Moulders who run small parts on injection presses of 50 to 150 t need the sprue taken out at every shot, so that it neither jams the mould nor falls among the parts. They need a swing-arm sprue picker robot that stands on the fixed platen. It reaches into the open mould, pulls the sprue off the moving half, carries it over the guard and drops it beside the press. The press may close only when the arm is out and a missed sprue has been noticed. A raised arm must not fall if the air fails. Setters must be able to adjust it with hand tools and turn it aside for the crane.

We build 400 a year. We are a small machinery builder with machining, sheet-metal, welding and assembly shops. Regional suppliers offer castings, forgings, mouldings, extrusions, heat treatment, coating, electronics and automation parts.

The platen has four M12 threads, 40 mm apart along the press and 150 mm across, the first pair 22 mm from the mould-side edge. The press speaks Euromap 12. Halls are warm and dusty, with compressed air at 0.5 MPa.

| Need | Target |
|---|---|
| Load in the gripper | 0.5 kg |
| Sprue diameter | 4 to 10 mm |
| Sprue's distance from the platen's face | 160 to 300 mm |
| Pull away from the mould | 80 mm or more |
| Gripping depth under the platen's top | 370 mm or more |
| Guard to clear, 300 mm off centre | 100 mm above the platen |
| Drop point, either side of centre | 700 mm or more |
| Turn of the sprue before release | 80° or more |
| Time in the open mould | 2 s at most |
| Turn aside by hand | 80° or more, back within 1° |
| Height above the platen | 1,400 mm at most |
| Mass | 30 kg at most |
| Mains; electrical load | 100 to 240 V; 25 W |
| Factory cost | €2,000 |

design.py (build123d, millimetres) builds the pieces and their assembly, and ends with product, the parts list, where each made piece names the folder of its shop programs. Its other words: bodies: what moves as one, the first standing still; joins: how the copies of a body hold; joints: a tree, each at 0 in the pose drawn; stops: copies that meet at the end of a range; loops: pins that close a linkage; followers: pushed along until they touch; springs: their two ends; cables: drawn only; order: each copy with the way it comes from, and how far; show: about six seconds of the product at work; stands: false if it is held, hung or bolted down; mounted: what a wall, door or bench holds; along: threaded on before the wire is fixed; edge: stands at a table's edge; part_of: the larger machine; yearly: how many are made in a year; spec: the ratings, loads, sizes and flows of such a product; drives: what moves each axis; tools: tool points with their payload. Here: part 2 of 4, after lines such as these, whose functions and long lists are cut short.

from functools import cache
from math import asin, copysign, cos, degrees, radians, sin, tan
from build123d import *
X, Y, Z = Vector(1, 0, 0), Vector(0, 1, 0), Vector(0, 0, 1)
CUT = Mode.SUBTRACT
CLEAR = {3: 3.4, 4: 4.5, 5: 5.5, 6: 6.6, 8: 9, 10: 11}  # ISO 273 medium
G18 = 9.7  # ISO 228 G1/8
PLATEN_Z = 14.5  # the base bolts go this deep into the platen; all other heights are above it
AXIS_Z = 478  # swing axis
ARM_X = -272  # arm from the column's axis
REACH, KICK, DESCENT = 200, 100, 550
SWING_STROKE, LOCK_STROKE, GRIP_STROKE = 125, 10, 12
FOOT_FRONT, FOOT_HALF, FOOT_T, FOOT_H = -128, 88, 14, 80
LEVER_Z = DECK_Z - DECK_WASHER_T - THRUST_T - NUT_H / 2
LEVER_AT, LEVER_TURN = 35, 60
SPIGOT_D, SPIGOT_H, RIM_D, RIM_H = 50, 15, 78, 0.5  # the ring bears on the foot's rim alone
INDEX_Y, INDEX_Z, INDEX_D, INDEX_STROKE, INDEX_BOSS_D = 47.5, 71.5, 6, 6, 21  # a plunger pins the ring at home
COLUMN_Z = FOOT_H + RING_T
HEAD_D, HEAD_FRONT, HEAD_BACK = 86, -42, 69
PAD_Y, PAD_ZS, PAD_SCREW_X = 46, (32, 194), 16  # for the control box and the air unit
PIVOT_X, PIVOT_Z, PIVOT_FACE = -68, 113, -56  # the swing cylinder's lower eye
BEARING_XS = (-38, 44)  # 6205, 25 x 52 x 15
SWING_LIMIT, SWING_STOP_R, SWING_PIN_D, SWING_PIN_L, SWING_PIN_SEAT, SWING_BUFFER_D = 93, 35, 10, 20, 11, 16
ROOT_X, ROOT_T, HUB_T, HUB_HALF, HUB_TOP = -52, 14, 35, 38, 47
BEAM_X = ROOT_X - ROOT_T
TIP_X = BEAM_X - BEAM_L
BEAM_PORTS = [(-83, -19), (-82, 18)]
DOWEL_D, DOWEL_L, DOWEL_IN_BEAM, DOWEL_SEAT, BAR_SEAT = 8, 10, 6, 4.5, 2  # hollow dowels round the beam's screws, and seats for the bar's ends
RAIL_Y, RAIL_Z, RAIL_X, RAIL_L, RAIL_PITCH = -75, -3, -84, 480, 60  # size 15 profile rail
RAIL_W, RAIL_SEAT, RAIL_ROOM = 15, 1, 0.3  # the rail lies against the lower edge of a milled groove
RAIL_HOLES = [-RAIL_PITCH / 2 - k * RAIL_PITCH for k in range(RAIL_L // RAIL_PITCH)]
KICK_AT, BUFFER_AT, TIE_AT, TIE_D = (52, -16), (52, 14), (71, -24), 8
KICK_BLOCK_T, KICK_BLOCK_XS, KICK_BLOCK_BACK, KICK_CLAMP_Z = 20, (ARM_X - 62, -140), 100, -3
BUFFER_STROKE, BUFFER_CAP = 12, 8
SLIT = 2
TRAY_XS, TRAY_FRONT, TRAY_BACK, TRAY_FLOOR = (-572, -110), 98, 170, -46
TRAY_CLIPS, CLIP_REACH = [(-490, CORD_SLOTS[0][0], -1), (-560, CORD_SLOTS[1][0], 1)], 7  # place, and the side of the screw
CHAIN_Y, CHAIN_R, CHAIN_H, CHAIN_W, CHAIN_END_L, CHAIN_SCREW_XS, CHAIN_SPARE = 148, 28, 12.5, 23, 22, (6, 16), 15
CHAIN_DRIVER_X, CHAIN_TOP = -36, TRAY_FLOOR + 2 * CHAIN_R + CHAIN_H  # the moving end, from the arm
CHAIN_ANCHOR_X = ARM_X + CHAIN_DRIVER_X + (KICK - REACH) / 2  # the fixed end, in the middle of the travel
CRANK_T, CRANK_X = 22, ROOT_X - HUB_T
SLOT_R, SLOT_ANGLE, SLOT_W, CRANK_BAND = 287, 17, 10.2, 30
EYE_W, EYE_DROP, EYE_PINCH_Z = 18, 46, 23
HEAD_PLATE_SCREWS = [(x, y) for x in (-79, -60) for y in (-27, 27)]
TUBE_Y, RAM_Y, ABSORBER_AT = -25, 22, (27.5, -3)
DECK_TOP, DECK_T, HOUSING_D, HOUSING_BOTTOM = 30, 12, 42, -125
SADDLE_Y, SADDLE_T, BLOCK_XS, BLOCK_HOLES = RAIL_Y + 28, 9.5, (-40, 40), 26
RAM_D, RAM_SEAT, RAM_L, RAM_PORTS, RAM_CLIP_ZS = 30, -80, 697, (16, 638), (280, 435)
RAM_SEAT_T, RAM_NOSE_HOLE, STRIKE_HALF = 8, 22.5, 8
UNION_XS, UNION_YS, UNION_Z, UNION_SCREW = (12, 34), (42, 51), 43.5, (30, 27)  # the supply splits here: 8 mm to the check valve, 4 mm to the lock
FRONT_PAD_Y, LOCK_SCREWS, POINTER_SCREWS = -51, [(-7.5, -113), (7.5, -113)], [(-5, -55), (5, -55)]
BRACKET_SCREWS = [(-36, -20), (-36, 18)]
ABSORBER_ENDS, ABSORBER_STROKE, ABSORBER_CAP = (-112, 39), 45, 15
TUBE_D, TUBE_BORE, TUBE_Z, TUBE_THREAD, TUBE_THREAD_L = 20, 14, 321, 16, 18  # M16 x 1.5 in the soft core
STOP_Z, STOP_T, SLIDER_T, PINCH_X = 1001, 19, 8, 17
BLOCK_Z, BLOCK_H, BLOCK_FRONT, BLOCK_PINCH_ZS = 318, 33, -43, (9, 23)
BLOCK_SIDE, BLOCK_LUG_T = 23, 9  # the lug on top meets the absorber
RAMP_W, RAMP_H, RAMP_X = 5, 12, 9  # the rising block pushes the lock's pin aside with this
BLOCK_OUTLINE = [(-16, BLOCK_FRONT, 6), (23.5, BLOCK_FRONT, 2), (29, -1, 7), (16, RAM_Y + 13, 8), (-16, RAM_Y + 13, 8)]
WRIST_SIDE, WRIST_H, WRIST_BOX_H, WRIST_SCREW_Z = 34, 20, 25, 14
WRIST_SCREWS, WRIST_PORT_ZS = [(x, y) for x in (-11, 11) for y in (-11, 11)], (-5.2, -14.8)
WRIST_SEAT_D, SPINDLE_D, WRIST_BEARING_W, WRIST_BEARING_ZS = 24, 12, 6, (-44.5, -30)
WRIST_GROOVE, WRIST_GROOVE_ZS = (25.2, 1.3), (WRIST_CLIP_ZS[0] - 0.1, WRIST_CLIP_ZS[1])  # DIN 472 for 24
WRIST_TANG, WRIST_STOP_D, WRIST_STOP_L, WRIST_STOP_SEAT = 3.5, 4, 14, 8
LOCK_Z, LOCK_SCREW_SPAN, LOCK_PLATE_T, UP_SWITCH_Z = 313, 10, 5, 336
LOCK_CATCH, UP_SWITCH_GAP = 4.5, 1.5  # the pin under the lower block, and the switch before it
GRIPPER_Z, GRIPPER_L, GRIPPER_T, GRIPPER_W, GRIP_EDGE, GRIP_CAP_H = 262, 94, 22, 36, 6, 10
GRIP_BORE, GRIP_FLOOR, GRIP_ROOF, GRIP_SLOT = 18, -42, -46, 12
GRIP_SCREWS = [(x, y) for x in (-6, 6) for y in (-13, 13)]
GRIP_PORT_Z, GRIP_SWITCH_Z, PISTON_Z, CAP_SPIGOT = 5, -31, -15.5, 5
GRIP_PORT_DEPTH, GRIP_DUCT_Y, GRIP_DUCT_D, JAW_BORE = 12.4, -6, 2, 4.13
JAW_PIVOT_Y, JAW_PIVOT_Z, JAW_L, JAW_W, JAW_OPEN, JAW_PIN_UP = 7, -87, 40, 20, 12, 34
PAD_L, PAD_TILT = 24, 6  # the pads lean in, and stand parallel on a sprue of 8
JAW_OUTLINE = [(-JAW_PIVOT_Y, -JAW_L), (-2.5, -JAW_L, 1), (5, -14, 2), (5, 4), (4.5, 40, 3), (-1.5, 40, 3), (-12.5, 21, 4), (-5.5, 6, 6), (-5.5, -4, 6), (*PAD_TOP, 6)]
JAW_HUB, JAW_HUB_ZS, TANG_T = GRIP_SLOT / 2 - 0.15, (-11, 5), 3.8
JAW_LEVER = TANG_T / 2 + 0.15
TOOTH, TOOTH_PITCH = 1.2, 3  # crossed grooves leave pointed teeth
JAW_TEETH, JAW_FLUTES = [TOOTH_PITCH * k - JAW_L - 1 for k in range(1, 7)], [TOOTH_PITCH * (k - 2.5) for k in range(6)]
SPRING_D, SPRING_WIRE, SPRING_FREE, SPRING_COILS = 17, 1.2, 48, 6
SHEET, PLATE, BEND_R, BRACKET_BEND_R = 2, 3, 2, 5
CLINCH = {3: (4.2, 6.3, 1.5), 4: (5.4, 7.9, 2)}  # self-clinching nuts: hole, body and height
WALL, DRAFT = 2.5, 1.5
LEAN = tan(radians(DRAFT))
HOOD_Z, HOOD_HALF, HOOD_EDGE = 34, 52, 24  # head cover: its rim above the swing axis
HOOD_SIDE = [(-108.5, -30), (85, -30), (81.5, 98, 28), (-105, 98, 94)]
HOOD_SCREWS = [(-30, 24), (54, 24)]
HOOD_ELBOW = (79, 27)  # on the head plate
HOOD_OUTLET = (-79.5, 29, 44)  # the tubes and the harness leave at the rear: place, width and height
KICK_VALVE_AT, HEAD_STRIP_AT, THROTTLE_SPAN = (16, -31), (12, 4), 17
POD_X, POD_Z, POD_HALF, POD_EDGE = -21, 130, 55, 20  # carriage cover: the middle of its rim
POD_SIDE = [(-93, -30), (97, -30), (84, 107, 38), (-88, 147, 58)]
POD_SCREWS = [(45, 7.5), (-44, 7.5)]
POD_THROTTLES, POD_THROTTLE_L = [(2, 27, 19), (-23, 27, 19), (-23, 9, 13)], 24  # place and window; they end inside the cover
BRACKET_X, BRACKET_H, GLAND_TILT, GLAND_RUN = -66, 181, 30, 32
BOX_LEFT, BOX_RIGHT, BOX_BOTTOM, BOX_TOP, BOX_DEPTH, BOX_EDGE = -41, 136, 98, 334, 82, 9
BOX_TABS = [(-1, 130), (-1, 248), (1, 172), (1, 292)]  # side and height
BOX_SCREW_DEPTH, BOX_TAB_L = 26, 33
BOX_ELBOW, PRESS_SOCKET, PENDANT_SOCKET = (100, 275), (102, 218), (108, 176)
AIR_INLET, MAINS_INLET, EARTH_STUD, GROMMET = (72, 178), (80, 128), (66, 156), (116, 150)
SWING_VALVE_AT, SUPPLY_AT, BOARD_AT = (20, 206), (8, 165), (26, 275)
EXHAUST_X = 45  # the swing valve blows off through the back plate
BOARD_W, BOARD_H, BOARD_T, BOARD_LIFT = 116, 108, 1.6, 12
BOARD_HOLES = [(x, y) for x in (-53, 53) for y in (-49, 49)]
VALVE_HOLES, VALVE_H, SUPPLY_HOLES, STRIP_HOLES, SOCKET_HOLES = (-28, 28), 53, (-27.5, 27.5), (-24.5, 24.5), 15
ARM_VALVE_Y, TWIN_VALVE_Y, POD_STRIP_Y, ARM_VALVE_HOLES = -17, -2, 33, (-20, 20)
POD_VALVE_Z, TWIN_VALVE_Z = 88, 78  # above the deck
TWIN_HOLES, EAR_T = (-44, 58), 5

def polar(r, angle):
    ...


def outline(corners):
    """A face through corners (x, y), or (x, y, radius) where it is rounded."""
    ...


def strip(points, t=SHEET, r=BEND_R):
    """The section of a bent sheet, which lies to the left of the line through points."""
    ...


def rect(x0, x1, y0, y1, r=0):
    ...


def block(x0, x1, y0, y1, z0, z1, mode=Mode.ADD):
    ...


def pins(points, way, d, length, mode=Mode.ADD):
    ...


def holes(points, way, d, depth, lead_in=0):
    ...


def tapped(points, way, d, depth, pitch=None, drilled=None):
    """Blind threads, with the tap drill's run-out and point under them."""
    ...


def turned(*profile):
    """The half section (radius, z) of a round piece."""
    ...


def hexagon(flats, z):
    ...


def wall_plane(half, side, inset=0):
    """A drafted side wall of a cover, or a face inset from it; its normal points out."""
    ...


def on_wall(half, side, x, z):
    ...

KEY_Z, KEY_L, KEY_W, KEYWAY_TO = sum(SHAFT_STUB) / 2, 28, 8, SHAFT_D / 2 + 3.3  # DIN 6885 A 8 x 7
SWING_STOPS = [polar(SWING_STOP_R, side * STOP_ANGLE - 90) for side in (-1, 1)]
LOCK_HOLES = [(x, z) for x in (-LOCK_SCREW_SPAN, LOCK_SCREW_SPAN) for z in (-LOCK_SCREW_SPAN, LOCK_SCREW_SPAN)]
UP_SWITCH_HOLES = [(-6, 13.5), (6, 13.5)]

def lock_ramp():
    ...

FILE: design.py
def make_lower_block():
    with BuildPart() as lower:
        with BuildSketch():
            add(outline(BLOCK_OUTLINE))
        extrude(amount=BLOCK_H)
        block(BLOCK_SIDE, 35, BLOCK_FRONT, 40, 0, BLOCK_H - BLOCK_LUG_T, CUT)
        extrude(Pos(RAMP_X, 0, 0) * lock_ramp(), 30, dir=-X, mode=CUT)
        holes([(0, TUBE_Y, BLOCK_H)], -Z, TUBE_D + 0.03, BLOCK_Z + BLOCK_H - TUBE_Z, 0.5)
        holes([(0, TUBE_Y, 0)], Z, TUBE_BORE + 1, BLOCK_H, 0.5)
        block(0, 35, TUBE_Y - SLIT / 2, TUBE_Y + SLIT / 2, 0, BLOCK_H, CUT)
        screws = [(PINCH_X, BLOCK_FRONT, z) for z in BLOCK_PINCH_ZS]
        tapped(screws, Y, 5, 31.5)
        holes(screws, Y, CLEAR[5], TUBE_Y - BLOCK_FRONT)
        tapped([(0, RAM_Y, BLOCK_H)], -Z, 10, 19, 1.25)
        holes([(*p, BLOCK_H) for p in WRIST_SCREWS], -Z, CLEAR[3], BLOCK_H)
        holes([(*p, BLOCK_H) for p in WRIST_SCREWS], -Z, 6, BLOCK_H - WRIST_SCREW_Z)
        holes([(0, 0, 0)], Z, 12, 3, 0.5)  # the wrist's pilot
    return lower.part


WRIST_BOTTOM = -WRIST_H - WRIST_BOX_H
WRIST_STOP = (-(GRIPPER_T + WRIST_STOP_D) / 2, (GRIPPER_T + WRIST_STOP_D) / 2)  # the gripper cap's sides meet this pin at both ends of the turn


def wrist_plan():
    return rect(-WRIST_SIDE / 2, WRIST_SIDE / 2, -WRIST_SIDE / 2, WRIST_SIDE / 2, 3)


def make_wrist_housing():
    with BuildPart() as housing:
        extrude(Pos(0, 0, -WRIST_H) * wrist_plan(), WRIST_BOX_H, dir=-Z)
        for z, way in ((-WRIST_H, -Z), (WRIST_BOTTOM, Z)):
            holes([(0, 0, z)], way, WRIST_SEAT_D, WRIST_BOX_H, 0.4)
        holes([(0, 0, z) for z in WRIST_GROOVE_ZS], Z, *WRIST_GROOVE)
        tapped([(*p, -WRIST_H) for p in WRIST_SCREWS], -Z, 3, 7.5)
        holes([(*WRIST_STOP, WRIST_BOTTOM)], Z, WRIST_STOP_D - 0.02, WRIST_STOP_SEAT)
    return housing.part


# ---------------------------------------------------------------- gripper

def gripper_plan():
    return rect(-GRIPPER_T / 2, GRIPPER_T / 2, -GRIPPER_W / 2, GRIPPER_W / 2, GRIP_EDGE)


CAP_GROOVE = (-3.8, -1.8, 15.7)  # for an O-ring 15 x 1.5
SPINDLE_SHOULDER = BLOCK_Z + WRIST_BEARING_ZS[0] - GRIPPER_Z - 0.1
SPINDLE_CLIP_Z = BLOCK_Z + WRIST_BEARING_ZS[1] + WRIST_BEARING_W - GRIPPER_Z
SPINDLE_TOP, SPINDLE_GROOVE, TANG_L = SPINDLE_CLIP_Z + 2.5, (SPINDLE_CLIP_Z - 0.1, SPINDLE_CLIP_Z + 1, 11.5), 6  # DIN 471 groove for 12
CAP_SCREW_Z = GRIP_CAP_H - 3


def spindle_profile():
    r = SPINDLE_D / 2
    return [(7.5, GRIP_CAP_H), (7.5, SPINDLE_SHOULDER), (r, SPINDLE_SHOULDER), (r, SPINDLE_TOP - 0.5), (r - 0.5, SPINDLE_TOP)]


def spigot_profile():
    r = GRIP_BORE / 2 - 0.03
    return [(r - 0.3, -CAP_SPIGOT), (r, 0.3 - CAP_SPIGOT), (r, 0)]


def make_gripper_cap():
    """The cylinder's cap and the wrist's spindle in one."""
    with BuildPart() as cap:
        extrude(gripper_plan(), GRIP_CAP_H, dir=Z)
        revolve(turned((0, -CAP_SPIGOT), *spigot_profile(), *spindle_profile(), (0, SPINDLE_TOP)), Axis.Z)
        for low, high, root in (CAP_GROOVE, SPINDLE_GROOVE):
            revolve(turned((root / 2, low), (GRIP_BORE / 2, low), (GRIP_BORE / 2, high), (root / 2, high)), Axis.Z, mode=CUT)
        with BuildSketch(Plane.XY.offset(SPINDLE_TOP)):  # takes the flats of the actuator's shaft, and only its torque
            SlotOverall(7.4, WRIST_TANG + 0.06)
        extrude(amount=-TANG_L - 1, mode=CUT)
        holes([(*p, GRIP_CAP_H) for p in GRIP_SCREWS], -Z, CLEAR[3], GRIP_CAP_H)
        holes([(*p, CAP_SCREW_Z) for p in GRIP_SCREWS], Z, 6, GRIP_CAP_H)
        tapped([(0, -GRIPPER_W / 2, GRIP_PORT_Z)], Y, 5, 6, drilled=GRIP_PORT_DEPTH)  # two M5 air ports, one of them plugged, and their duct to the piston
        tapped([(GRIPPER_T / 2, GRIP_DUCT_Y, GRIP_PORT_Z)], -X, 5, 6)
        holes([(GRIPPER_T / 2, GRIP_DUCT_Y, GRIP_PORT_Z)], -X, GRIP_DUCT_D, GRIPPER_T / 2)
        holes([(0, GRIP_DUCT_Y, GRIP_PORT_Z)], -Z, GRIP_DUCT_D, GRIP_PORT_Z + CAP_SPIGOT)
    return cap.part


def make_gripper_body():
    with BuildPart() as body:
        extrude(gripper_plan(), GRIPPER_L, dir=-Z)
        holes([(0, 0, 0)], -Z, GRIP_BORE, -GRIP_FLOOR, 0.6)
        holes([(0, 0, 0)], -Z, 8.1, -GRIP_ROOF)
        block(-GRIP_SLOT / 2, GRIP_SLOT / 2, -20, 20, -GRIPPER_L, GRIP_ROOF, CUT)
        tapped([(*p, 0) for p in GRIP_SCREWS], -Z, 3, 7.5)
        holes([(GRIPPER_T / 2, side * JAW_PIVOT_Y, JAW_PIVOT_Z) for side in (-1, 1)], -X, 3.98, GRIPPER_T)
        holes([(GRIPPER_T / 2, 0, JAW_PIVOT_Z + JAW_PIN_UP)], -X, 4, GRIPPER_T)  # lets the drive pin in
        tapped([(0, -GRIPPER_W / 2, GRIP_SWITCH_Z)], Y, 3, 6)
    return body.part


PISTON_PIN = JAW_PIVOT_Z + JAW_PIN_UP - PISTON_Z
TANG_TOP = GRIP_ROOF - PISTON_Z + GRIP_STROKE
PISTON_GROOVE = (2.2, 4.85, 14.6)  # for an O-ring 14 x 2


def make_gripper_piston():
    r, end, top, (low, high, root) = GRIP_BORE / 2 - 0.05, PISTON_PIN - 4, -PISTON_Z - CAP_SPIGOT, PISTON_GROOVE
    with BuildPart() as piston:
        revolve(turned((0, end), (3.5, end), (4, end + 0.5), (4, 0), (r - 0.4, 0), (r, 0.4), (r, low), (root / 2, low), (root / 2, high), (r, high),
                       (r, 6.6), (r - 0.4, 7), (4, 7), (4, top), (0, top)), Axis.Z)
        for side in (-1, 1):
            block(*sorted((side * TANG_T / 2, side * 5)), -5, 5, end, TANG_TOP, CUT)
        holes([(-5, 0, PISTON_PIN)], X, 2.98, 10)
    return piston.part


def make_gripper_spring():
    with BuildPart() as spring:
        with BuildSketch():
            Circle(SPRING_D / 2)
            Circle(SPRING_D / 2 - SPRING_WIRE, mode=CUT)
        extrude(amount=PISTON_Z - GRIP_FLOOR)
    return spring.part


# The drive pin's places in the jaw, with the jaws shut and open
PIN_SHUT = Vector(-JAW_PIVOT_Y, JAW_PIN_UP - GRIP_STROKE)
PIN_OPEN = Vector(-JAW_PIVOT_Y, JAW_PIN_UP).rotate(Axis.Z, -JAW_OPEN)


def tooth_root(z):
    """The y of the grooves' bottom at a height on the pad."""
    return (z + JAW_L) * tan(radians(PAD_TILT)) - JAW_PIVOT_Y + TOOTH


def make_jaw():
    run = (PIN_OPEN - PIN_SHUT).normalized() * 0.3
    with BuildPart() as jaw:
        with BuildSketch(Plane.YZ):
            add(outline(JAW_OUTLINE))
            SlotArc(Edge.make_line(PIN_SHUT - run, PIN_OPEN + run), 3.1, mode=CUT)
        extrude(amount=JAW_W / 2, both=True)
        for side in (-1, 1):
            block(*sorted((side * JAW_HUB, side * JAW_W)), -15, 15, JAW_HUB_ZS[0], 45, CUT)
        block(-JAW_W, JAW_LEVER, -15, 15, JAW_HUB_ZS[1], 45, CUT)
        holes([(-JAW_HUB, 0, 0)], X, JAW_BORE, 2 * JAW_HUB)
        with BuildSketch(Plane.YZ):
            with Locations(*[(tooth_root(z) - 1.4, z) for z in JAW_TEETH]):
                RegularPolygon(1.4, 4)
        extrude(amount=JAW_W, both=True, mode=CUT)
        top = JAW_TEETH[-1]
        with BuildSketch(Plane.XY.offset(top)) as flutes:
            with Locations(*[(x, tooth_root(top) - 1.4) for x in JAW_FLUTES]):
                RegularPolygon(1.4, 4)
        extrude(flutes.sketch, JAW_L, dir=(0, -sin(radians(PAD_TILT)), -cos(radians(PAD_TILT))), mode=CUT)
    return jaw.part


# ---------------------------------------------------------------- covers and the plates under them

def hood(side_view, half, edge, inset):
    """A cover's outside, or with an inset the room in it: a side view between two drafted walls, its edges rounded."""
    with BuildPart() as body:
        with BuildSketch(Plane.XZ):
            add(outline(side_view))
            if inset:
                offset(amount=-inset)
        extrude(amount=half + 5, both=True)
        for side in (-1, 1):
            split(bisect_by=wall_plane(half, side, inset), keep=Keep.BOTTOM)
        walls = body.faces().sort_by(Axis.Y)
        fillet([e for f in (walls[0], walls[-1]) for e in f.edges() if e.center().Z > -20], edge - inset)
        split(bisect_by=Plane.XY.offset(-bool(inset)))
    return body.part


def notch(plane, centre, width, height, radius, depth):
    """Cuts a cover's wall from the rim up, with draft."""
    spread = tan(radians(2 * DRAFT + 0.5)) * (height + 1)
    corners = [(centre - width / 2 - spread, -1), (centre + width / 2 + spread, -1), (centre + width / 2, height, radius), (centre - width / 2, height, radius)]
    return Solid.extrude(plane * outline(corners), plane.z_dir * depth)


def drill_wall(half, side, spots, d):
    normal = wall_plane(half, side).z_dir
    holes([on_wall(half, side, x, z) + normal for x, z in spots], -normal, d, WALL + 2)


@cache
def head_cover_shapes():
    """Outside, inside, the notches in the rim, and the throttles' window."""
    step = HUB_TOP - HOOD_Z
    rim = [Solid.extrude(Plane.XZ.offset(-120) * outline([(ROOT_X - 1, -1), (160, -1), (160, step), (HEAD_FRONT, step, 8)]), Y * -240),
           notch(Plane.YZ.offset(60), 0, 44, step + HOOD_ELBOW[1] + 24, 4, 100),
           notch(Plane.XZ.offset(30), -80, 18, 31, 7, 90),
           notch(Plane.XZ.offset(30), -88, 22, 14, 3, 90),
           notch(Plane.XZ.offset(-120), *HOOD_OUTLET, 7, 92)]
    x, y = KICK_VALVE_AT
    window = Solid.extrude_taper(Pos(0, 0, 85) * rect(x - 20, x + 20, -70, y + 10, 8), Z * 20, -3)
    return hood(HOOD_SIDE, HOOD_HALF, HOOD_EDGE, 0), hood(HOOD_SIDE, HOOD_HALF, HOOD_EDGE, WALL), rim, [window]


def make_head_cover():
    outside, inside, rim, windows = head_cover_shapes()
    with BuildPart() as cover:
        add(outside)
        add([inside, *rim, *windows], mode=CUT)
        for side in (-1, 1):
            drill_wall(HOOD_HALF, side, HOOD_SCREWS, CLEAR[4])
    return cover.part


@cache
def carriage_cover_shapes():
    """Outside, inside, and the notches for the hose gland above and the bracket and cables below."""
    rim = [notch(Plane.YZ.offset(50), 0, 30, 102, 13, 110), notch(Plane.YZ.offset(50), 0, 70, 18, 4, 110),
           notch(Plane.YZ.offset(-160), 19, 102, 76, 5, 100) & notch(Plane.XZ.offset(-120), -125, 110, 84, 5, 240)]
    return hood(POD_SIDE, POD_HALF, POD_EDGE, 0), hood(POD_SIDE, POD_HALF, POD_EDGE, WALL), rim, []


def make_carriage_cover():
    outside, inside, rim, _ = carriage_cover_shapes()
    with BuildPart() as cover:
        add(outside)
        add([inside, *rim], mode=CUT)
        for side in (-1, 1):
            drill_wall(POD_HALF, side, POD_SCREWS, CLEAR[4])
        for x, z, d in POD_THROTTLES:
            drill_wall(POD_HALF, -1, [(x, z)], d)
    return cover.part


def box_body(inset):
    corners = [(BOX_LEFT + inset, BOX_BOTTOM + inset, 22 - inset), (BOX_RIGHT - inset, BOX_BOTTOM + inset, 46 - inset),
               (BOX_RIGHT - inset, BOX_TOP - inset, 17 - inset), (BOX_LEFT + inset, BOX_TOP - inset, 13 - inset)]
    with BuildPart() as body:
        extrude(outline(corners), BOX_DEPTH - inset, dir=Z, taper=DRAFT)
        fillet(body.faces().sort_by(Axis.Z)[-1].edges(), BOX_EDGE - inset)
    return body.part


@cache
def box_cover_shapes():
    """Outside, inside, the notch for the swing cylinder's tubes, and the wave crease in the face."""
    with BuildPart() as wave:
        with BuildSketch(Plane.XY.offset(BOX_DEPTH - 0.7)):
            with BuildLine():
                Spline((-19, 168.5), (20, 169), (44, 180), (58, 197), tangents=((1, 0), (1, 1.5)))
                ThreePointArc((58, 197), (87, 191), (111, 174))
                Line((111, 174), (110, 173))
                ThreePointArc((110, 173), (86, 187.5), (60, 193))
                Spline((60, 193), (46, 177), (20, 166), (-19, 167), tangents=((-1, -1.5), (-1, 0)))
                Line((-19, 167), (-19, 168.5))
            make_face()
        extrude(amount=2)
    return box_body(0), box_body(WALL), [notch(Plane.YZ.offset(BOX_LEFT - 60), 216, 32, 28, 6, 70)], [wave.part]


def box_wall(side, height, depth):
    """A point on the box's left or right wall, and the wall's normal."""
    return Vector((BOX_LEFT, BOX_RIGHT)[side > 0] - side * depth * LEAN, height, depth), Vector(side * cos(radians(DRAFT)), 0, sin(radians(DRAFT)))


def make_box_cover():
    outside, inside, rim, crease = box_cover_shapes()
    with BuildPart() as cover:
        add(outside)
        add([inside, *rim, *crease], mode=CUT)
        for side, height in BOX_TABS:
            point, normal = box_wall(side, height, BOX_SCREW_DEPTH)
            holes([point + normal], -normal, CLEAR[4], WALL + 2)
    return cover.part


def spread(centre, offsets, way):
    return [Vector(centre) + way * s for s in offsets]


BACK_SCREWS = [(x, z + COLUMN_Z) for x in (-PAD_SCREW_X, PAD_SCREW_X) for z in PAD_ZS]
STANDOFFS = [Vector(BOARD_AT) + p for p in BOARD_HOLES]
SOCKET_SCREWS = [Vector(PRESS_SOCKET) + (x, y) for x in (-SOCKET_HOLES, SOCKET_HOLES) for y in (-SOCKET_HOLES, SOCKET_HOLES)]


def make_back_plate():
    left, right, root = BOX_LEFT + WALL, BOX_RIGHT - WALL, SHEET + BEND_R + 1
    with BuildPart() as plate:
        with BuildSketch():
            add(outline([(left + 1, BOX_BOTTOM + WALL + 1, 18.5), (right - 1, BOX_BOTTOM + WALL + 1, 42.5), (right - 1, BOX_TOP - WALL - 1, 13.5), (left + 1, BOX_TOP - WALL - 1, 9.5)]))
            with Locations(*[((left, right)[side > 0], height) for side, height in BOX_TABS]):
                Rectangle(2 * root, 22, mode=CUT)  # relief for the tabs
            with Locations(MAINS_INLET):
                RectangleRounded(47.5, 27.5, 1, mode=CUT)  # IEC 60320 C14 module
        extrude(amount=SHEET)
        for side, height in BOX_TABS:
            x = (left, right)[side > 0]
            with BuildSketch(Plane.XZ.offset(-height)):
                add(strip([(x - side * (root + 1), 0), (x, 0), (x - side * BOX_TAB_L * LEAN, BOX_TAB_L)][::side]))
            extrude(amount=9, both=True)
            point, normal = box_wall(side, height, BOX_SCREW_DEPTH)
            holes([point], -normal, CLINCH[4][0], WALL + SHEET + 1)
        for points, d in ((BACK_SCREWS, CLEAR[6]), (STANDOFFS, 4.2), ([BOX_ELBOW], 32.5), ([PRESS_SOCKET], 28), (SOCKET_SCREWS, CLINCH[3][0]), ([PENDANT_SOCKET], 16.3), ([AIR_INLET], 16.3),
                          ([EARTH_STUD], 4), ([GROMMET], 8), (spread(SWING_VALVE_AT, [EXHAUST_X], X), 17), (spread(SWING_VALVE_AT, VALVE_HOLES, X), CLEAR[4]), (spread(SUPPLY_AT, SUPPLY_HOLES, X), CLEAR[3])):
            holes(points, Z, d, SHEET)
    return plate.part


def make_head_plate():
    step = HUB_TOP - HOOD_Z
    half, (rear, elbow) = HOOD_HALF - WALL - step * LEAN, HOOD_ELBOW
    with BuildPart() as plate:
        with BuildSketch(Plane.YZ.offset(-60)):
            add(strip([(-half + 19 * LEAN, 19), (-half, 0), (half, 0), (half - 19 * LEAN, 19)], PLATE, PLATE))
        extrude(amount=122)
        with BuildSketch():
            add(rect(CRANK_X, -30, -35, 35, 4))
        extrude(amount=PLATE)
        with BuildSketch(Plane.XZ):
            add(strip([(55, 0), (rear, 0), (rear, elbow + 22)], PLATE, PLATE))
        extrude(amount=22, both=True)
        holes([(rear, 0, elbow)], -X, 32.5, PLATE)
        holes(HEAD_PLATE_SCREWS, Z, CLEAR[5], PLATE)
        holes(spread(KICK_VALVE_AT, VALVE_HOLES, X), Z, CLEAR[4], PLATE)
        holes(spread(HEAD_STRIP_AT, STRIP_HOLES, X), Z, 4, PLATE)
        for side in (-1, 1):
            holes([on_wall(HOOD_HALF, side, x, z) - Z * step for x, z in HOOD_SCREWS], -wall_plane(HOOD_HALF, side).z_dir, CLINCH[4][0], WALL + PLATE + 1)
    return plate.part


# The carriage cover's own frame, seen from the valve bracket
POD_ON_BRACKET = Plane((POD_X - BRACKET_X, 0, POD_Z - DECK_TOP), x_dir=Z, z_dir=-X)
GLAND_WAY = Vector(-sin(radians(GLAND_TILT)), 0, cos(radians(GLAND_TILT)))
GLAND_SEAT = Vector(0, 0, BRACKET_H) + GLAND_WAY.cross(Y) * GLAND_RUN


def make_valve_bracket():
    depth = POD_X - BRACKET_X
    half, wing = POD_HALF - WALL - depth * LEAN, depth - 0.5
    tip = GLAND_SEAT + GLAND_WAY.cross(Y) * 17
    with BuildPart() as bracket:
        with BuildSketch(Plane.XY.offset(46)):
            add(strip([(wing, half + wing * LEAN), (0, half), (0, -half), (wing, -half - wing * LEAN)], PLATE, BRACKET_BEND_R))
        extrude(amount=108)
        with BuildSketch(Plane.XZ):
            add(strip([(0, 50), (0, 0), (39, 0)], PLATE, BRACKET_BEND_R))
        extrude(amount=30, both=True)
        with BuildSketch():
            add(rect(14, 39, -42, -20, 3))
        extrude(amount=PLATE)
        with BuildSketch(Plane.XZ):
            add(strip([(PLATE, 150), (PLATE, BRACKET_H + PLATE * tan(radians(GLAND_TILT))), (tip.X, tip.Z)], PLATE, BRACKET_BEND_R))
        extrude(amount=19, both=True)
        holes([GLAND_SEAT], -GLAND_WAY, 20.5, PLATE)
        holes([(x - BRACKET_X, y, 0) for x, y in BRACKET_SCREWS], Z, CLEAR[6], PLATE)
        holes(spread((0, ARM_VALVE_Y, POD_VALVE_Z), ARM_VALVE_HOLES, Z), X, CLEAR[4], PLATE)
        holes(spread((0, TWIN_VALVE_Y, TWIN_VALVE_Z), TWIN_HOLES, -Z) + spread((0, POD_STRIP_Y, POD_VALVE_Z), STRIP_HOLES, Z), X, 4, PLATE)
        nuts = [(*p, CLINCH[4][0]) for p in POD_SCREWS]
        for side, spots in ((1, nuts), (-1, nuts + POD_THROTTLES)):
            inward = Vector(sin(radians(DRAFT)), -side * cos(radians(DRAFT)), 0)
            for x, z, d in spots:
                holes([POD_ON_BRACKET.from_local_coords(on_wall(POD_HALF, side, x, z))], inward, d, WALL + PLATE + 1)
    return bracket.part


def make_control_board():
    with BuildPart() as board:
        with BuildSketch():
            RectangleRounded(BOARD_W, BOARD_H, 2)
        extrude(amount=BOARD_T)
        holes(BOARD_HOLES, Z, 3.2, BOARD_T)
    return board.part


# ---------------------------------------------------------------- standard parts

@cache
def cap_screw(d, length):  # ISO 4762
    head = {3: 5.5, 4: 7, 5: 8.5, 6: 10, 8: 13, 12: 18}[d] / 2
    with BuildPart() as screw:
        revolve(turned((0, -length), (0.4 * d, -length), (d / 2, 0.1 * d - length), (d / 2, 0), (head, 0), (head, 0.9 * d), (head - 0.1 * d, d), (0, d)), Axis.Z)
        extrude(hexagon({3: 2.5, 4: 3, 5: 4, 6: 5, 8: 6, 12: 10}[d], d), 0.55 * d, dir=-Z, mode=CUT)
    return screw.part


@cache
def button_screw(d, length):  # ISO 7380
    head, high = 0.95 * d, 0.55 * d
    with BuildPart() as screw:
        revolve(turned((0, -length), (0.4 * d, -length), (d / 2, 0.1 * d - length), (d / 2, 0), (head, 0), (head, 0.15 * high), (0.8 * head, 0.6 * high), (0.42 * head, high), (0, high)), Axis.Z)
        extrude(hexagon({3: 2, 4: 2.5}[d], high), 0.6 * high, dir=-Z, mode=CUT)
    return screw.part


@cache
def countersunk_screw(d, length):  # ISO 10642
    with BuildPart() as screw:
        revolve(turned((0, -length), (0.4 * d, -length), (d / 2, 0.1 * d - length), (d / 2, -0.62 * d), (1.12 * d, 0), (0, 0)), Axis.Z)
        extrude(hexagon(2 * d / 3, 0), 0.4 * d, dir=-Z, mode=CUT)
    return screw.part


@cache
def set_screw(d, length):  # ISO 4026
    with BuildPart() as screw:
        revolve(turned((0, -length), (0.38 * d, -length), (d / 2, 0.12 * d - length), (d / 2, 0), (0, 0)), Axis.Z)
        extrude(hexagon(d / 2, 0), 0.45 * d, dir=-Z, mode=CUT)
    return screw.part


@cache
def nut(d, flats, high):
    with BuildPart() as part:
        extrude(hexagon(flats, 0), high, dir=Z)
        holes([(0, 0, 0)], Z, d, high)
    return part.part


def lock_nut():  # ISO 7040 M10
    with BuildPart() as part:
        add(nut(10, 16, 8.4))
        add(Pos(0, 0, 8.4) * ring(10, 15, 3))
    return part.part


@cache
def clinch_nut(d):
    shank, body, high = CLINCH[d]
    with BuildPart() as part:
        revolve(turned((d / 2, -0.9), (shank / 2, -0.9), (shank / 2, 0), (body / 2, 0), (body / 2, high), (d / 2, high)), Axis.Z)
    return part.part


@cache
def ring(bore, outside, high):
    with BuildPart() as part:
        pins([(0, 0, 0)], Z, outside, high)
        holes([(0, 0, 0)], Z, bore, high)
    return part.part


@cache
def dowel(d, length):  # ISO 2338
    with BuildPart() as pin:
        pins([(0, 0, 0)], Z, d, length)
        chamfer(pin.edges().filter_by(GeomType.CIRCLE), 0.1 * d)
    return pin.part


def o_ring(bore, cord):
    with BuildPart() as part:
        Torus((bore + cord) / 2, cord / 2)
    return part.part


def circlip(outside, inside, thick):  # DIN 471 and 472
    with BuildPart() as clip:
        add(ring(inside, outside, thick))
        block(0, outside, -3, 3, 0, thick, CUT)
    return clip.part


def make_shaft_nut():  # KM5, M25 x 1.5
    with BuildPart() as part:
        revolve(turned((12.5, 0), (16, 0), (19, 1.7), (19, 7), (12.5, 7)), Axis.Z)
        with PolarLocations(19, 4):
            Box(4, 5, 16, mode=CUT)
    return part.part


def make_key():
    with BuildPart() as key:
        with BuildSketch():
            SlotOverall(KEY_L, KEY_W)
        extrude(amount=7)
    return key.part


def make_pivot_screw():  # ISO 7379, 12 x 20, M10
    with BuildPart() as screw:
        revolve(turned((0, -36), (4.2, -36), (5, -35.2), (5, -20), (5.98, -20), (5.98, 0), (9, 0), (9, 8), (8, 9), (0, 9)), Axis.Z)
        extrude(hexagon(6, 9), 5, dir=-Z, mode=CUT)
    return screw.part


def make_clamp_lever():
    with BuildPart() as lever:
        revolve(turned((0, -30), (3, -30), (3, 0), (6.5, 0), (6.5, 6), (8.5, 8), (7.5, 24, 3), (0, 24)), Axis.Z)
        with BuildSketch(Plane.XZ):
            add(outline([(0, 13), (52, 27, 2), (51, 33, 2), (0, 22)]))
        extrude(amount=4.5, both=True)
    return lever.part


INDEX_THREAD_L = INDEX_Y - SPIGOT_D / 2 - 0.5


def make_index_plunger():
    with BuildPart() as case:
        pins([(0, 0, 0)], -Z, 12, INDEX_THREAD_L)
        extrude(hexagon(14, 0), 6, dir=Z)
        holes([(0, 0, -INDEX_THREAD_L)], Z, INDEX_D + 0.03, 10)
        holes([(0, 0, 10 - INDEX_THREAD_L)], Z, 8.5, 3 + INDEX_STROKE)
        holes([(0, 0, 6)], -Z, 4.04, 6)
    return case.part


def make_index_pin():
    r, tip, collar = INDEX_D / 2, -INDEX_THREAD_L - INDEX_STROKE, 10 - INDEX_THREAD_L
    with BuildPart() as pin:
        revolve(turned((0, tip), (r - 0.5, tip), (r, tip + 0.5), (r, collar), (4.2, collar), (4.2, collar + 3), (2, collar + 3), (2, 6.5), (6, 6.5), (6, 16), (12, 19), (12, 24, 3), (0, 24)), Axis.Z)
    return pin.part


def make_chain_end():
    with BuildPart() as end:
        block(0, CHAIN_END_L, -CHAIN_W / 2, CHAIN_W / 2, 0, CHAIN_H)
        block(0, CHAIN_END_L, 2.5 - CHAIN_W / 2, CHAIN_W / 2 - 2.5, 2, CHAIN_H, CUT)
        holes([(x, 0, 2) for x in CHAIN_SCREW_XS], -Z, CLEAR[3], 2, 1.66)
    return end.part


def make_tray_clip():
    with BuildPart() as clip:
        block(-4, 4, -4, 4, 0, 7)
        block(-4, 4, 3, CLIP_REACH + 4, 0, 2)
        block(-4, 4, -3, 3, 0, 6, CUT)
        holes([(0, CLIP_REACH, 0)], Z, CLEAR[3], 2)
    return clip.part

def make_rail():  # HGR15
    with BuildPart() as rail:
        block(-RAIL_L, 0, -RAIL_W / 2, RAIL_W / 2, 0, 15)
        for side in (-1, 1):
            block(-RAIL_L, 0, *sorted((side * 5.5, side * 8)), 6, 10, CUT)
        holes([(x, 0, 15) for x in RAIL_HOLES], -Z, CLEAR[4], 15)
        holes([(x, 0, 15) for x in RAIL_HOLES], -Z, 7.5, 5.3)
    return rail.part


BLOCK_TAPS = [(x * BLOCK_HOLES / 2, y * BLOCK_HOLES / 2, 28) for x in (-1, 1) for y in (-1, 1)]


def make_rail_block():  # HGH15CA
    with BuildPart() as runner:
        block(-20, 20, -17, 17, 4.3, 28)
        block(-30.5, 30.5, -16.5, 16.5, 4.5, 27)
        block(-31, 31, -7.53, 7.53, 0, 15.03, CUT)
        for side in (-1, 1):
            block(-30.5, 30.5, *sorted((side * 5.53, side * 8)), 6.03, 9.97)
        holes(BLOCK_TAPS, -Z, 4, 5)
    return runner.part


# ---------------------------------------------------------------- air cylinders, absorbers and fittings

SWING_PORTS, SWING_CAP_D, SWING_BARREL_D = (34, 202), 46, 42


def make_swing_cylinder():
    cap, barrel = SWING_CAP_D / 2, SWING_BARREL_D / 2
    with BuildPart() as case:
        revolve(turned((0, 18), (cap - 3, 18), (cap, 21), (cap, 50), (barrel, 50), (barrel, 186), (cap, 186), (cap, 215), (cap - 3, 218), (16, 218), (16, 232), (11, 232), (11, 228),
                       (7.02, 228), (7.02, 191), (20, 191), (20, 46), (0, 46)), Axis.Z)
        with BuildSketch(Plane.YZ):
            add(outline([(-14, -14, 13), (14, -14, 13), (14, 20), (-14, 20)]))
            Circle(6.01, mode=CUT)
        extrude(amount=9.85, both=True)
        pins([(0, -12, z) for z in SWING_PORTS], -Y, 16, cap - 12)
        holes([(0, -cap, z) for z in SWING_PORTS], Y, G18, 8)
        for z in SWING_PORTS:  # cushion needles
            pins([(-14, -10, z)], Vector(-0.8, -0.6, 0), 9, 12)
    return case.part


def make_swing_rod():
    with BuildPart() as rod:
        pins([(0, 0, 46)], Z, 39.9, 191 - 46 - SWING_STROKE)
        pins([(0, 0, 50)], Z, 14, SLOT_R - EYE_DROP + 18 - 50)
    return rod.part


KICK_BODY, KICK_PORTS, KICK_ROD_END, KICK_STANDS_OFF, FLOAT_L = 162, (-10, -152), 42, 7, 27


def make_kick_cylinder():
    with BuildPart() as case:
        revolve(turned((0, -KICK_BODY), (14, -KICK_BODY), (14, 20 - KICK_BODY), (11, 20 - KICK_BODY), (11, -20), (14, -20), (14, 0), (10, 0), (10, 16), (4.02, 16), (4.02, -22),
                       (10, -22), (10, 22 - KICK_BODY), (0, 22 - KICK_BODY)), Axis.Z)
        pins([(6, 0, z) for z in KICK_PORTS], X, 14, 8)
        holes([(14, 0, z) for z in KICK_PORTS], -X, G18, 7.5)
    return case.part


def make_kick_rod():
    with BuildPart() as rod:
        pins([(0, 0, 22 - KICK_BODY)], Z, 19.9, KICK_BODY - 44 - KICK)
        pins([(0, 0, 24 - KICK_BODY)], Z, 8, KICK_BODY - 24 + KICK_ROD_END)
    return rod.part


def make_floating_joint():
    """It takes up 0.5 mm and 5 degrees between the kick's rod and the carriage."""
    with BuildPart() as part:
        pins([(0, 0, 0)], -Z, 8, 14)
        extrude(hexagon(13, 0), 4, dir=Z)
        revolve(turned((0, 4), (10.5, 4, 1), (10.5, 16, 2), (5.5, 16), (5.5, 20), (0, 20)), Axis.Z)
        extrude(hexagon(12, 20), FLOAT_L - 20, dir=Z)
        holes([(0, 0, FLOAT_L)], -Z, 8, 10)
    return part.part


RAM_ROD_END = BLOCK_Z + BLOCK_H - 16 - AXIS_Z - RAM_SEAT


def make_main_cylinder():
    r = RAM_D / 2
    with BuildPart() as case:
        revolve(turned((5.02, -16), (11, -16), (11, 0), (r, 0), (r, 31.6), (r - 0.4, 32), (r, 32.4), (r, 619.6), (r - 0.4, 620), (r, 620.4), (r, RAM_L - 1), (r - 1, RAM_L), (0, RAM_L), (0, 620),
                       (12.5, 620), (12.5, 40), (5.02, 40)), Axis.Z)
        holes([(-r, 0, z) for z in RAM_PORTS], X, G18, 7.5)
    return case.part


def make_tube_clip():
    barrel, tube = RAM_D / 2, -RAM_D / 2 - 13
    with BuildPart() as clip:
        with BuildSketch():
            add(rect(-barrel - 1.5, 2 - barrel, -6, 6))
            add(rect(tube, -barrel, -2, 2))
            Circle(barrel + 0.03, mode=CUT)
            with Locations((tube, 0)):
                Circle(4.5)
                Circle(3.1, mode=CUT)
            add(rect(tube - 5, tube, -2, 2), mode=CUT)
        extrude(amount=6)
    return clip.part


def make_main_rod():
    with BuildPart() as rod:
        pins([(0, 0, 620)], -Z, 24.9, 620 - 40 - DESCENT)
        pins([(0, 0, RAM_ROD_END)], Z, 10, 610 - RAM_ROD_END)
    return rod.part


LOCK_L, LOCK_FACE = 31, BLOCK_FRONT - FRONT_PAD_Y + LOCK_PLATE_T  # from the plate's front to the lower block


def make_lock_cylinder():
    with BuildPart() as case:
        with BuildSketch():
            RectangleRounded(27, 27, 3.5)
        extrude(amount=LOCK_L)
        holes([(0, 0, 0)], Z, 8.04, 10)
        holes([(0, 0, 10)], Z, 16, 6 + LOCK_STROKE)
        holes([(0, 0, LOCK_L)], -Z, 5.04, LOCK_L - 10)
        holes([(*p, 0) for p in LOCK_HOLES], Z, CLEAR[3], LOCK_L)
        holes([(-13.5, 0, 8)], X, 5, 5)
    return case.part


def make_lock_cap():
    with BuildPart() as cap:
        revolve(turned((2.52, LOCK_L), (9, LOCK_L), (9, LOCK_L + 2), (7, LOCK_L + 4), (2.52, LOCK_L + 4)), Axis.Z)
    return cap.part


def make_lock_pin():
    """Its tail has a knob, to draw it by hand."""
    with BuildPart() as pin:
        tip, knob = -LOCK_FACE - LOCK_CATCH, LOCK_L + 12
        revolve(turned((0, tip), (4, tip, 1.5), (4, 10), (7.95, 10), (7.95, 16), (2.5, 16), (2.5, knob), (5, knob), (5, knob + 4, 1), (0, knob + 4)), Axis.Z)
    return pin.part


WRIST_PORTS = [(0, WRIST_SIDE / 2, z) for z in WRIST_PORT_ZS]


def make_wrist_actuator():
    with BuildPart() as case:
        extrude(wrist_plan(), WRIST_H, dir=-Z)
        pins([(0, 0, 0)], Z, 11.95, 2)
        pins([(0, 0, -WRIST_H)], -Z, WRIST_SEAT_D - 0.05, 1)
        holes([(0, 0, -WRIST_H - 1)], Z, 5.04, 5)
        holes([(0, 0, 4 - WRIST_H)], Z, 22, 12)
        holes([(*p, 0) for p in WRIST_SCREWS], -Z, CLEAR[3], WRIST_H)
        holes(WRIST_PORTS, -Y, 5, 5)
    return case.part


def make_wrist_shaft():
    end = GRIPPER_Z + SPINDLE_TOP - TANG_L - BLOCK_Z
    with BuildPart() as shaft:
        pins([(0, 0, end)], Z, 5, -12 - end)
        pins([(0, 0, 4.02 - WRIST_H)], Z, 21.9, 11.96)
        for side in (-1, 1):
            block(-3, 3, *sorted((side * WRIST_TANG / 2, side * 3)), end, -WRIST_H - 1, CUT)
    return shaft.part


def make_buffer():
    with BuildPart() as body:
        revolve(turned((0, -60), (6, -60), (7, -59), (7, 0), (2.02, 0), (2.02, -10), (5, -10), (5, -16 - BUFFER_STROKE), (0, -16 - BUFFER_STROKE)), Axis.Z)
    return body.part


def make_buffer_plunger():
    """Its origin is under the cap."""
    with BuildPart() as plunger:
        revolve(turned((0, -16 - BUFFER_STROKE), (4.95, -16 - BUFFER_STROKE), (4.95, -10 - BUFFER_STROKE), (2, -10 - BUFFER_STROKE), (2, 0), (6, 0), (6, BUFFER_CAP, 2), (0, BUFFER_CAP)), Axis.Z)
    return plunger.part


def make_absorber():
    low, high = ABSORBER_ENDS
    with BuildPart() as body:
        pins([(0, 0, low)], Z, 20, high - low)
        for z, way in ((low, Z), (high, -Z)):
            holes([(0, 0, z)], way, 6.04, 10)
            holes([Z * z + way * 10], way, 14, 6 + ABSORBER_STROKE)
    return body.part


def make_absorber_plunger():
    """Its origin is under the cap."""
    s = ABSORBER_STROKE
    with BuildPart() as plunger:
        revolve(turned((0, -16 - s), (6.95, -16 - s), (6.95, -10 - s), (3, -10 - s), (3, 6), (0, 6)), Axis.Z)
    return plunger.part


def make_absorber_cap():
    with BuildPart() as cap:
        revolve(turned((3, 0), (8.5, 0), (8.5, ABSORBER_CAP - 6, 3), (5, ABSORBER_CAP, 2), (0, ABSORBER_CAP), (0, 6), (3, 6)), Axis.Z)
    return cap.part


def elbow(thread, tube):
    """A push-in elbow: the thread points down, the tube leaves along x."""
    body = 2 * tube + 1
    with BuildPart() as part:
        pins([(0, 0, 0)], -Z, thread, tube)
        extrude(hexagon(body - 1, 0), tube - 1, dir=Z)
        revolve(turned((0, 1), (body / 2 - 0.6, 1), (body / 2 - 0.6, 1.5 * body, 1.5), (0, 1.5 * body)), Axis.Z)
        pins([(0, 0, body)], X, body - 2, 4 * tube)
        holes([(4 * tube, 0, body)], -X, tube + 0.1, 2 * tube)
    return part.part


def make_swing_throttle():
    with BuildPart() as part:
        add(elbow(G18, 6))
        revolve(turned((0, 19), (3, 19), (3, 23), (4.5, 23), (4.5, 28, 1), (0, 28)), Axis.Z)
    return part.part


def make_wrist_throttle():
    with BuildPart() as part:
        add(elbow(5, 4))
        revolve(turned((0, 13), (2, 13), (2, 17), (3.5, 17), (3.5, 21, 1), (0, 21)), Axis.Z)
    return part.part


def make_port_plug():
    with BuildPart() as plug:
        pins([(0, 0, 0)], -Z, 5, 4)
        revolve(turned((0, 0), (3.8, 0), (3.8, 5, 1), (0, 5)), Axis.Z)
        extrude(hexagon(2.5, 5), 3, dir=-Z, mode=CUT)
    return plug.part


def make_supply_union():
    (left, right), (x, y), middle = UNION_XS, UNION_SCREW, sum(UNION_YS) / 2
    with BuildPart() as union:
        with BuildSketch(Plane.YZ.offset(left)):
            with Locations((middle - 1, UNION_Z)):
                SlotOverall(21, 12.5)
        extrude(amount=10)
        with BuildSketch(Plane.YZ.offset(left + 10)):
            with Locations((middle, UNION_Z)):
                RegularPolygon(6.5, 6, major_radius=False)
        extrude(amount=right - left - 10)
        block(x - 5, x + 4, y - 5, y + 8, DECK_TOP, DECK_TOP + 3)
        block(x - 5, x + 4, y + 5, y + 8, DECK_TOP, UNION_Z + 2)
        block(x - 5, x + 4, y + 5, middle - 5, UNION_Z - 2, UNION_Z + 2)
        holes([(x, y, DECK_TOP)], Z, CLEAR[4], 3)
        holes([(right, middle, UNION_Z)], -X, 8.1, 11)
        for port, tube in zip(UNION_YS, (8, 4)):
            holes([(left, port, UNION_Z)], X, tube + 0.1, 9)
    return union.part


def make_silencer():
    with BuildPart() as part:
        pins([(0, 0, 0)], -Z, G18, 6)
        extrude(hexagon(13, 0), 4, dir=Z)
        revolve(turned((0, 4), (5.5, 4), (5.5, 7, 2), (0, 7)), Axis.Z)
    return part.part


def throttle(thread, body, length):
    """An exhaust throttle with its hexagonal body and slotted knob."""
    with BuildPart() as part:
        pins([(0, 0, 0)], -Z, thread, 5)
        extrude(hexagon(body - 2, 0), length - 13, dir=Z)
        revolve(turned((0, length - 13), (body / 2 - 2, length - 13), (body / 2 - 2, length - 6),
                       (body / 2 - 1, length - 6), (body / 2 - 1, length, 1), (0, length)), Axis.Z)
        block(-body, body, -0.5, 0.5, length - 1.5, length, CUT)
    return part.part


def make_check_valve():
    with BuildPart() as part:
        pins([(0, 0, 0)], -Z, G18, 6)
        extrude(hexagon(14, 0), 10, dir=Z)
        pins([(0, 0, 0)], Z, 13, 24)
        holes([(0, 0, 24)], -Z, 8.1, 12)
    return part.part


def stub(point, way, tube, length=9):
    """A push-in port."""
    pins([point], way, tube + 4, length)
    holes([Vector(point) + way * length], -way, tube + 0.1, length - 1)


def valve_station(y, coils=(1,)):
    block(-25, 25, y - 9, y + 9, 25, VALVE_H)
    pins([(side * 21, y + side * 5, VALVE_H) for side in (-1, 1)], Z, 5.5, 2)
    for side in coils:
        block(*sorted((side * 25, side * 52)), y - 10, y + 10, 27, VALVE_H)


def closed_centre_valve():
    """A 5/3 valve on its sub-base: two outlets at one end, the supply in and on at the side."""
    with BuildPart() as valve:
        block(-38, 38, -11, 11, 0, 25)
        valve_station(0, (-1, 1))
        for z in (6, 18):
            stub((-38, 0, z), -X, 6)
        for x in (-12, 12):
            stub((x, 2, 40), Y, 8, 12)
        holes([(x, 0, 0) for x in VALVE_HOLES], Z, 4, 8)
    return valve.part


def make_valve():
    with BuildPart() as valve:
        add(closed_centre_valve())
        holes([(x * THROTTLE_SPAN / 2, 0, VALVE_H) for x in (-1, 1)], -Z, G18, 7)
    return valve.part


def make_swing_valve():
    with BuildPart() as valve:
        add(closed_centre_valve())
        block(38, EXHAUST_X + 10, -11, 11, 0, 25)
        holes([(EXHAUST_X, 0, 0)], Z, G18, 7)
    return valve.part


TWIN_OUTLETS = [(-11, 7), (-11, 18), (11, 12)]


def make_twin_valve():
    with BuildPart() as valve:
        block(-38, 38, -22, 22, 0, 25)
        for y in (-11, 11):
            valve_station(y)
        block(-38, 38, 10, 20, 0, 3, CUT)
        for y, z in TWIN_OUTLETS:
            stub((-38, y, z), -X, 4, 5)
        stub((0, -20, 40), -Y, 6, 4)
        block(TWIN_HOLES[0] - 5, TWIN_HOLES[1] + 5, -5, 5, 0, EAR_T)
        holes([(x, 0, 0) for x in TWIN_HOLES], Z, CLEAR[4], EAR_T)
    return valve.part


ARM_THROTTLES = [(POD_X - BRACKET_X - depth - PLATE, POD_Z - DECK_TOP - POD_VALVE_Z + x) for x, depth, _ in POD_THROTTLES]
ARM_VALVE_PORTS, ARM_VALVE_INLET = {"down": (16, 22, 6), "on": (8, -2, 6), "up": (34, -20, 6)}, (30, 10, 6)


def make_arm_valve():
    with BuildPart() as valve:
        block(0, 42, -10, 10, -28, 30)
        block(4, 32, -11, 11, 30, 60)
        for x, z, tube in ARM_VALVE_PORTS.values():
            stub((x, 10, z), Y, tube)
        holes([ARM_VALVE_INLET], -Y, G18, 7)
        holes([(0, 0, z) for z in ARM_VALVE_HOLES], X, 4, 8)
        holes([(x, -10, z) for x, z in ARM_THROTTLES[:2]], Y, G18, 6.5)
        holes([(x, -10, z) for x, z in ARM_THROTTLES[2:]], Y, 5, 6.5)
    return valve.part


def make_air_unit():
    """Filter regulator with its gauge and soft-start dump valve, hanging from a bracket."""
    with BuildPart() as unit:
        block(-24, 24, 0, 2, -80, 10)
        with BuildSketch(Plane.XY.offset(-80)):
            add(rect(-20, 20, 2, 48, 5))
        extrude(amount=36)
        with Locations((0, 28, 0)):
            add(Solid.revolve(turned((0, -158), (4, -158), (4, -146), (17, -146, 12), (17, -60), (15, -60), (15, -34), (13, -34), (12, -12, 2), (0, -12)), 360, Axis.Z))
        pins([(0, 48, -62)], Y, 30, 14)
        block(20, 46, 14, 42, -76, -48)
        block(22, 44, 17, 39, -48, -18)
        pins([(33, 42, -62)], Y, 8, 9)  # the soft start's needle
        stub((46, 28, -62), X, 8)
        stub((-20, 28, -62), -X, 10)
        holes([(x, 0, 0) for x in (-PAD_SCREW_X, PAD_SCREW_X)], Y, CLEAR[6], 2)
    return unit.part


def make_bulkhead():
    with BuildPart() as union:
        extrude(hexagon(19, 0), 12, dir=Z)
        pins([(0, 0, 0)], -Z, 16, 14)
        holes([(0, 0, 12)], -Z, 8.1, 26)
    return union.part


ELBOW_RISE, ELBOW_MOUTH = 24, 37


def make_conduit_elbow():
    with BuildPart() as part:
        with BuildSketch(Plane.XZ):
            add(outline([(-23, -10), (ELBOW_MOUTH + 10, -10), (ELBOW_MOUTH + 10, 2 * ELBOW_RISE), (-23, 2 * ELBOW_RISE, 27)]))
        extrude(amount=21, both=True)
        fillet(part.edges().filter_by(lambda e: abs(e.center().Y) > 20 and e.center().Z > 0 and e.center().X < ELBOW_MOUTH), 5)
        split(bisect_by=Plane.XY)
        split(bisect_by=Plane.YZ.offset(ELBOW_MOUTH), keep=Keep.BOTTOM)
        pins([(0, 0, 0)], -Z, 32, 10)
        holes([(0, 0, -10)], Z, 26, 10)
        with BuildSketch():
            Circle(13)
        revolve(axis=Axis((ELBOW_RISE, 0, 0), Y), revolution_arc=90, mode=CUT)
        holes([(ELBOW_MOUTH, 0, ELBOW_RISE)], -X, 34.5, ELBOW_MOUTH - ELBOW_RISE + 1)
    return part.part


GLAND_BODY, GLAND_COILS, GLAND_PITCH, TOP_GLAND_BEND = 25, 7, 8, 42


def gland_coil(k, bend):
    """Where the hose lies at the k-th coil of a spiral guard that leans over toward -x."""
    if not bend:
        return Plane.XY.offset(GLAND_BODY + k * GLAND_PITCH)
    r, (c, s) = GLAND_COILS * GLAND_PITCH / radians(bend), polar(1, bend * k / GLAND_COILS)
    return Plane((r * (c - 1), 0, GLAND_BODY + r * s), x_dir=(c, 0, s), z_dir=(-s, 0, c))


def spiral_gland(bend):
    with BuildPart() as gland:
        pins([(0, 0, 0)], -Z, 20, 10)
        extrude(hexagon(22, 0), 5, dir=Z)
        pins([(0, 0, 5)], Z, 19, 4)
        extrude(hexagon(20, 9), 10, dir=Z)
        revolve(turned((0, 19), (10, 19), (9.5, GLAND_BODY), (0, GLAND_BODY)), Axis.Z)
        holes([(0, 0, -10)], Z, 12.6, GLAND_BODY + 10)
        for k in range(1, GLAND_COILS + 1):
            last, plane = k == GLAND_COILS, gland_coil(k, bend)
            add(plane.location * Rot(0, 0 if last else 12, 0) * Pos(0, 0, -2 - last) * ring(13, 20 - 0.45 * k, 4 + 2 * last))
            add(plane.location * Pos(-2, 6.7, -GLAND_PITCH - 1) * Solid.make_box(4, 1.4, GLAND_PITCH + 2))
    return gland.part


# ---------------------------------------------------------------- electrics

def make_switch_band():
    return ring(SWING_BARREL_D, SWING_BARREL_D + 1.2, 7)


def make_band_switch():
    with BuildPart() as switch:
        block(-SWING_BARREL_D / 2 - 8, -SWING_BARREL_D / 2, -5, 5, -10, 17)
        add(make_switch_band(), mode=CUT)
        pins([(-SWING_BARREL_D / 2 - 4, -4, 3.5)], -Y, 6, 7)
    return switch.part


def make_up_switch():
    with BuildPart() as switch:
        with BuildSketch():
            RectangleRounded(17, 16.5, 1.5)
        extrude(amount=16)
        extrude(rect(-8.5, 8.5, -8.25, 8.25, 1.5), LOCK_FACE - UP_SWITCH_GAP, dir=-Z)
        block(-9.5, 9.5, 7, 17, 0, 3)
        holes([(*p, 0) for p in UP_SWITCH_HOLES], Z, CLEAR[3], 3)
    return switch.part


def make_grip_switch():
    with BuildPart() as switch:
        with BuildSketch():
            add(rect(-5, 5, -9, 25, 2))
            SlotCenterToCenter(6, CLEAR[3], rotation=90, mode=CUT)
        extrude(amount=4)
    return switch.part


def make_terminal_strip():
    with BuildPart() as part:
        block(-29, 29, -7, 7, 0, EAR_T)
        block(-20, 20, -6, 6, EAR_T, 16)
        holes([(x, 0, 0) for x in STRIP_HOLES], Z, CLEAR[4], EAR_T)
        holes([(x, y, 16) for x in range(-15, 16, 6) for y in (-3, 3)], -Z, 3.2, 4)
    return part.part


def make_power_supply():
    with BuildPart() as supply:
        block(-39, 39, -25.5, 25.5, 0, 28)
        block(27, 40, -26, 26, 22, 29, CUT)
        holes([(33, y, 22) for y in range(-16, 17, 8)], -Z, 3.5, 6)  # shrouded terminals
        holes([(x, 0, 0) for x in SUPPLY_HOLES], Z, 3, 5)
        holes([(x, y, 28) for x in range(-30, 21, 10) for y in range(-15, 16, 10)], -Z, 5, 1)
    return supply.part


def make_mains_inlet():
    with BuildPart() as inlet:
        block(-25, 25, -15, 15, -2, 0)
        extrude(rect(-23.6, 23.6, -13.6, 13.6, 1), 18, dir=Z)
        for side in (-1, 1):  # its snaps
            block(-8, 8, *sorted((side * 13, side * 14.2)), SHEET + 0.05, 5)
        block(-20, -3, -11, 11, -2, 13, CUT)
        block(9, 19, -9, 9, -5, -2)
        for x in (-12, 0, 12):
            block(x - 2.4, x + 2.4, -0.4, 0.4, 18, 25)
    return inlet.part


def make_inlet_boot():
    with BuildPart() as boot:
        extrude(Pos(0, 0, 6) * rect(-24.9, 24.9, -14.9, 14.9, 2.2), 21.5, dir=Z)
        extrude(Pos(0, 0, 6) * rect(-22.9, 22.9, -12.9, 12.9, 1), 20.3, dir=Z, mode=CUT)
        holes([(x, 0, 25) for x in (-12, 0, 12)], Z, 2.2, 5)
    return boot.part


def make_press_socket():
    with BuildPart() as socket:
        extrude(rect(-19, 19, -19, 19, 3), 3, dir=Z)
        pins([(0, 0, -12)], Z, 27.5, 30)
        holes([(0, 0, 18)], -Z, 23, 12)
        holes([(x, y, 0) for x in (-SOCKET_HOLES, SOCKET_HOLES) for y in (-SOCKET_HOLES, SOCKET_HOLES)], Z, CLEAR[3], 3)
    return socket.part


def make_pendant_socket():
    with BuildPart() as socket:
        revolve(turned((0, -13), (8, -13), (8, 0), (10, 0), (10, 2), (8, 2), (8, 9), (6.5, 9), (6.5, 1), (0, 1)), Axis.Z)
    return socket.part


def make_grommet():
    with BuildPart() as grommet:
        revolve(turned((2.1, -1.5), (5, -1.5), (5, 0), (4, 0), (4, SHEET), (5, SHEET), (5, SHEET + 1.5), (2.1, SHEET + 1.5)), Axis.Z)
    return grommet.part


# ---------------------------------------------------------------- places

def at(point, way=Z, x=None):
    return Location(Plane(point, x_dir=x, z_dir=way))


def each(frame, points, way=Z, x=None):
    return [frame * at(p, way, x) for p in points]


BASE = Pos(0, 0, PLATEN_Z)
RING, COLUMN, FRAME, ARM = BASE * Pos(0, 0, FOOT_H), BASE * Pos(0, 0, COLUMN_Z), BASE * Pos(0, 0, AXIS_Z), BASE * Pos(ARM_X, 0, 0)
CARRIAGE, GRIPPER = ARM * Pos(0, 0, AXIS_Z), ARM * Pos(0, 0, GRIPPER_Z)
BOX, HEAD_PLATE, HOOD = BASE * at((0, -PAD_Y, 0), -Y, X), FRAME * Pos(0, 0, HUB_TOP), FRAME * Pos(0, 0, HOOD_Z)
BRACKET = CARRIAGE * Pos(BRACKET_X, 0, DECK_TOP)
POD = BRACKET * POD_ON_BRACKET.location
SWING_CYLINDER = BASE * Pos(PIVOT_X, 0, PIVOT_Z) * Rot(SLOT_ANGLE, 0, 0)
ROD_END = SWING_CYLINDER * Pos(0, 0, SLOT_R)
CRANK_PIN = ROD_END * at((CRANK_X - PIVOT_X, 0, 0), X)
SHAFT = FRAME * at((BEARING_XS[0], 0, 0), X, Y)
SWIVEL_NUT = BASE * Pos(0, 0, LEVER_Z) * Rot(0, 0, LEVER_AT)
INDEX = BASE * at((0, INDEX_Y, INDEX_Z), Y)
SWING_STOP_PINS = each(FRAME, [(ROOT_X - SWING_PIN_SEAT, *p) for p in SWING_STOPS], X) + each(FRAME, [(HEAD_FRONT + SWING_PIN_SEAT, 0, -SWING_STOP_R)], -X)
BEAM_DOWELS = each(FRAME, [(BEAM_X - DOWEL_IN_BEAM, *p) for p in BEAM_PORTS], X) + each(FRAME, [(TIP_X + DOWEL_IN_BEAM, *p) for p in BEAM_PORTS], -X)
TRAY = FRAME * Pos(0, 0, TRAY_FLOOR)
CLIPS = [TRAY * at((x, y, 0), Z, X * side) for x, y, side in TRAY_CLIPS]
CHAIN_ENDS = [TRAY * Pos(CHAIN_ANCHOR_X, CHAIN_Y, 0), CARRIAGE * at((CHAIN_DRIVER_X, CHAIN_Y, CHAIN_TOP), -Z, X)]
FLOATING_JOINT = CARRIAGE * at((-STRIKE_HALF, *KICK_AT), -X)
RAIL = FRAME * at((RAIL_X, RAIL_Y, RAIL_Z), Y, X)
KICK_CYLINDER = FRAME * at((KICK_BLOCK_XS[0] - KICK_STANDS_OFF, *KICK_AT), X, -Z)
BUFFERS = [FRAME * at((ARM_X - STRIKE_HALF - BUFFER_CAP, *BUFFER_AT), X), FRAME * at((ARM_X + KICK + STRIKE_HALF + BUFFER_CAP, *BUFFER_AT), -X)]
MAIN_CYLINDER = CARRIAGE * Pos(0, RAM_Y, RAM_SEAT)
ABSORBER = CARRIAGE * Pos(*ABSORBER_AT, 0)
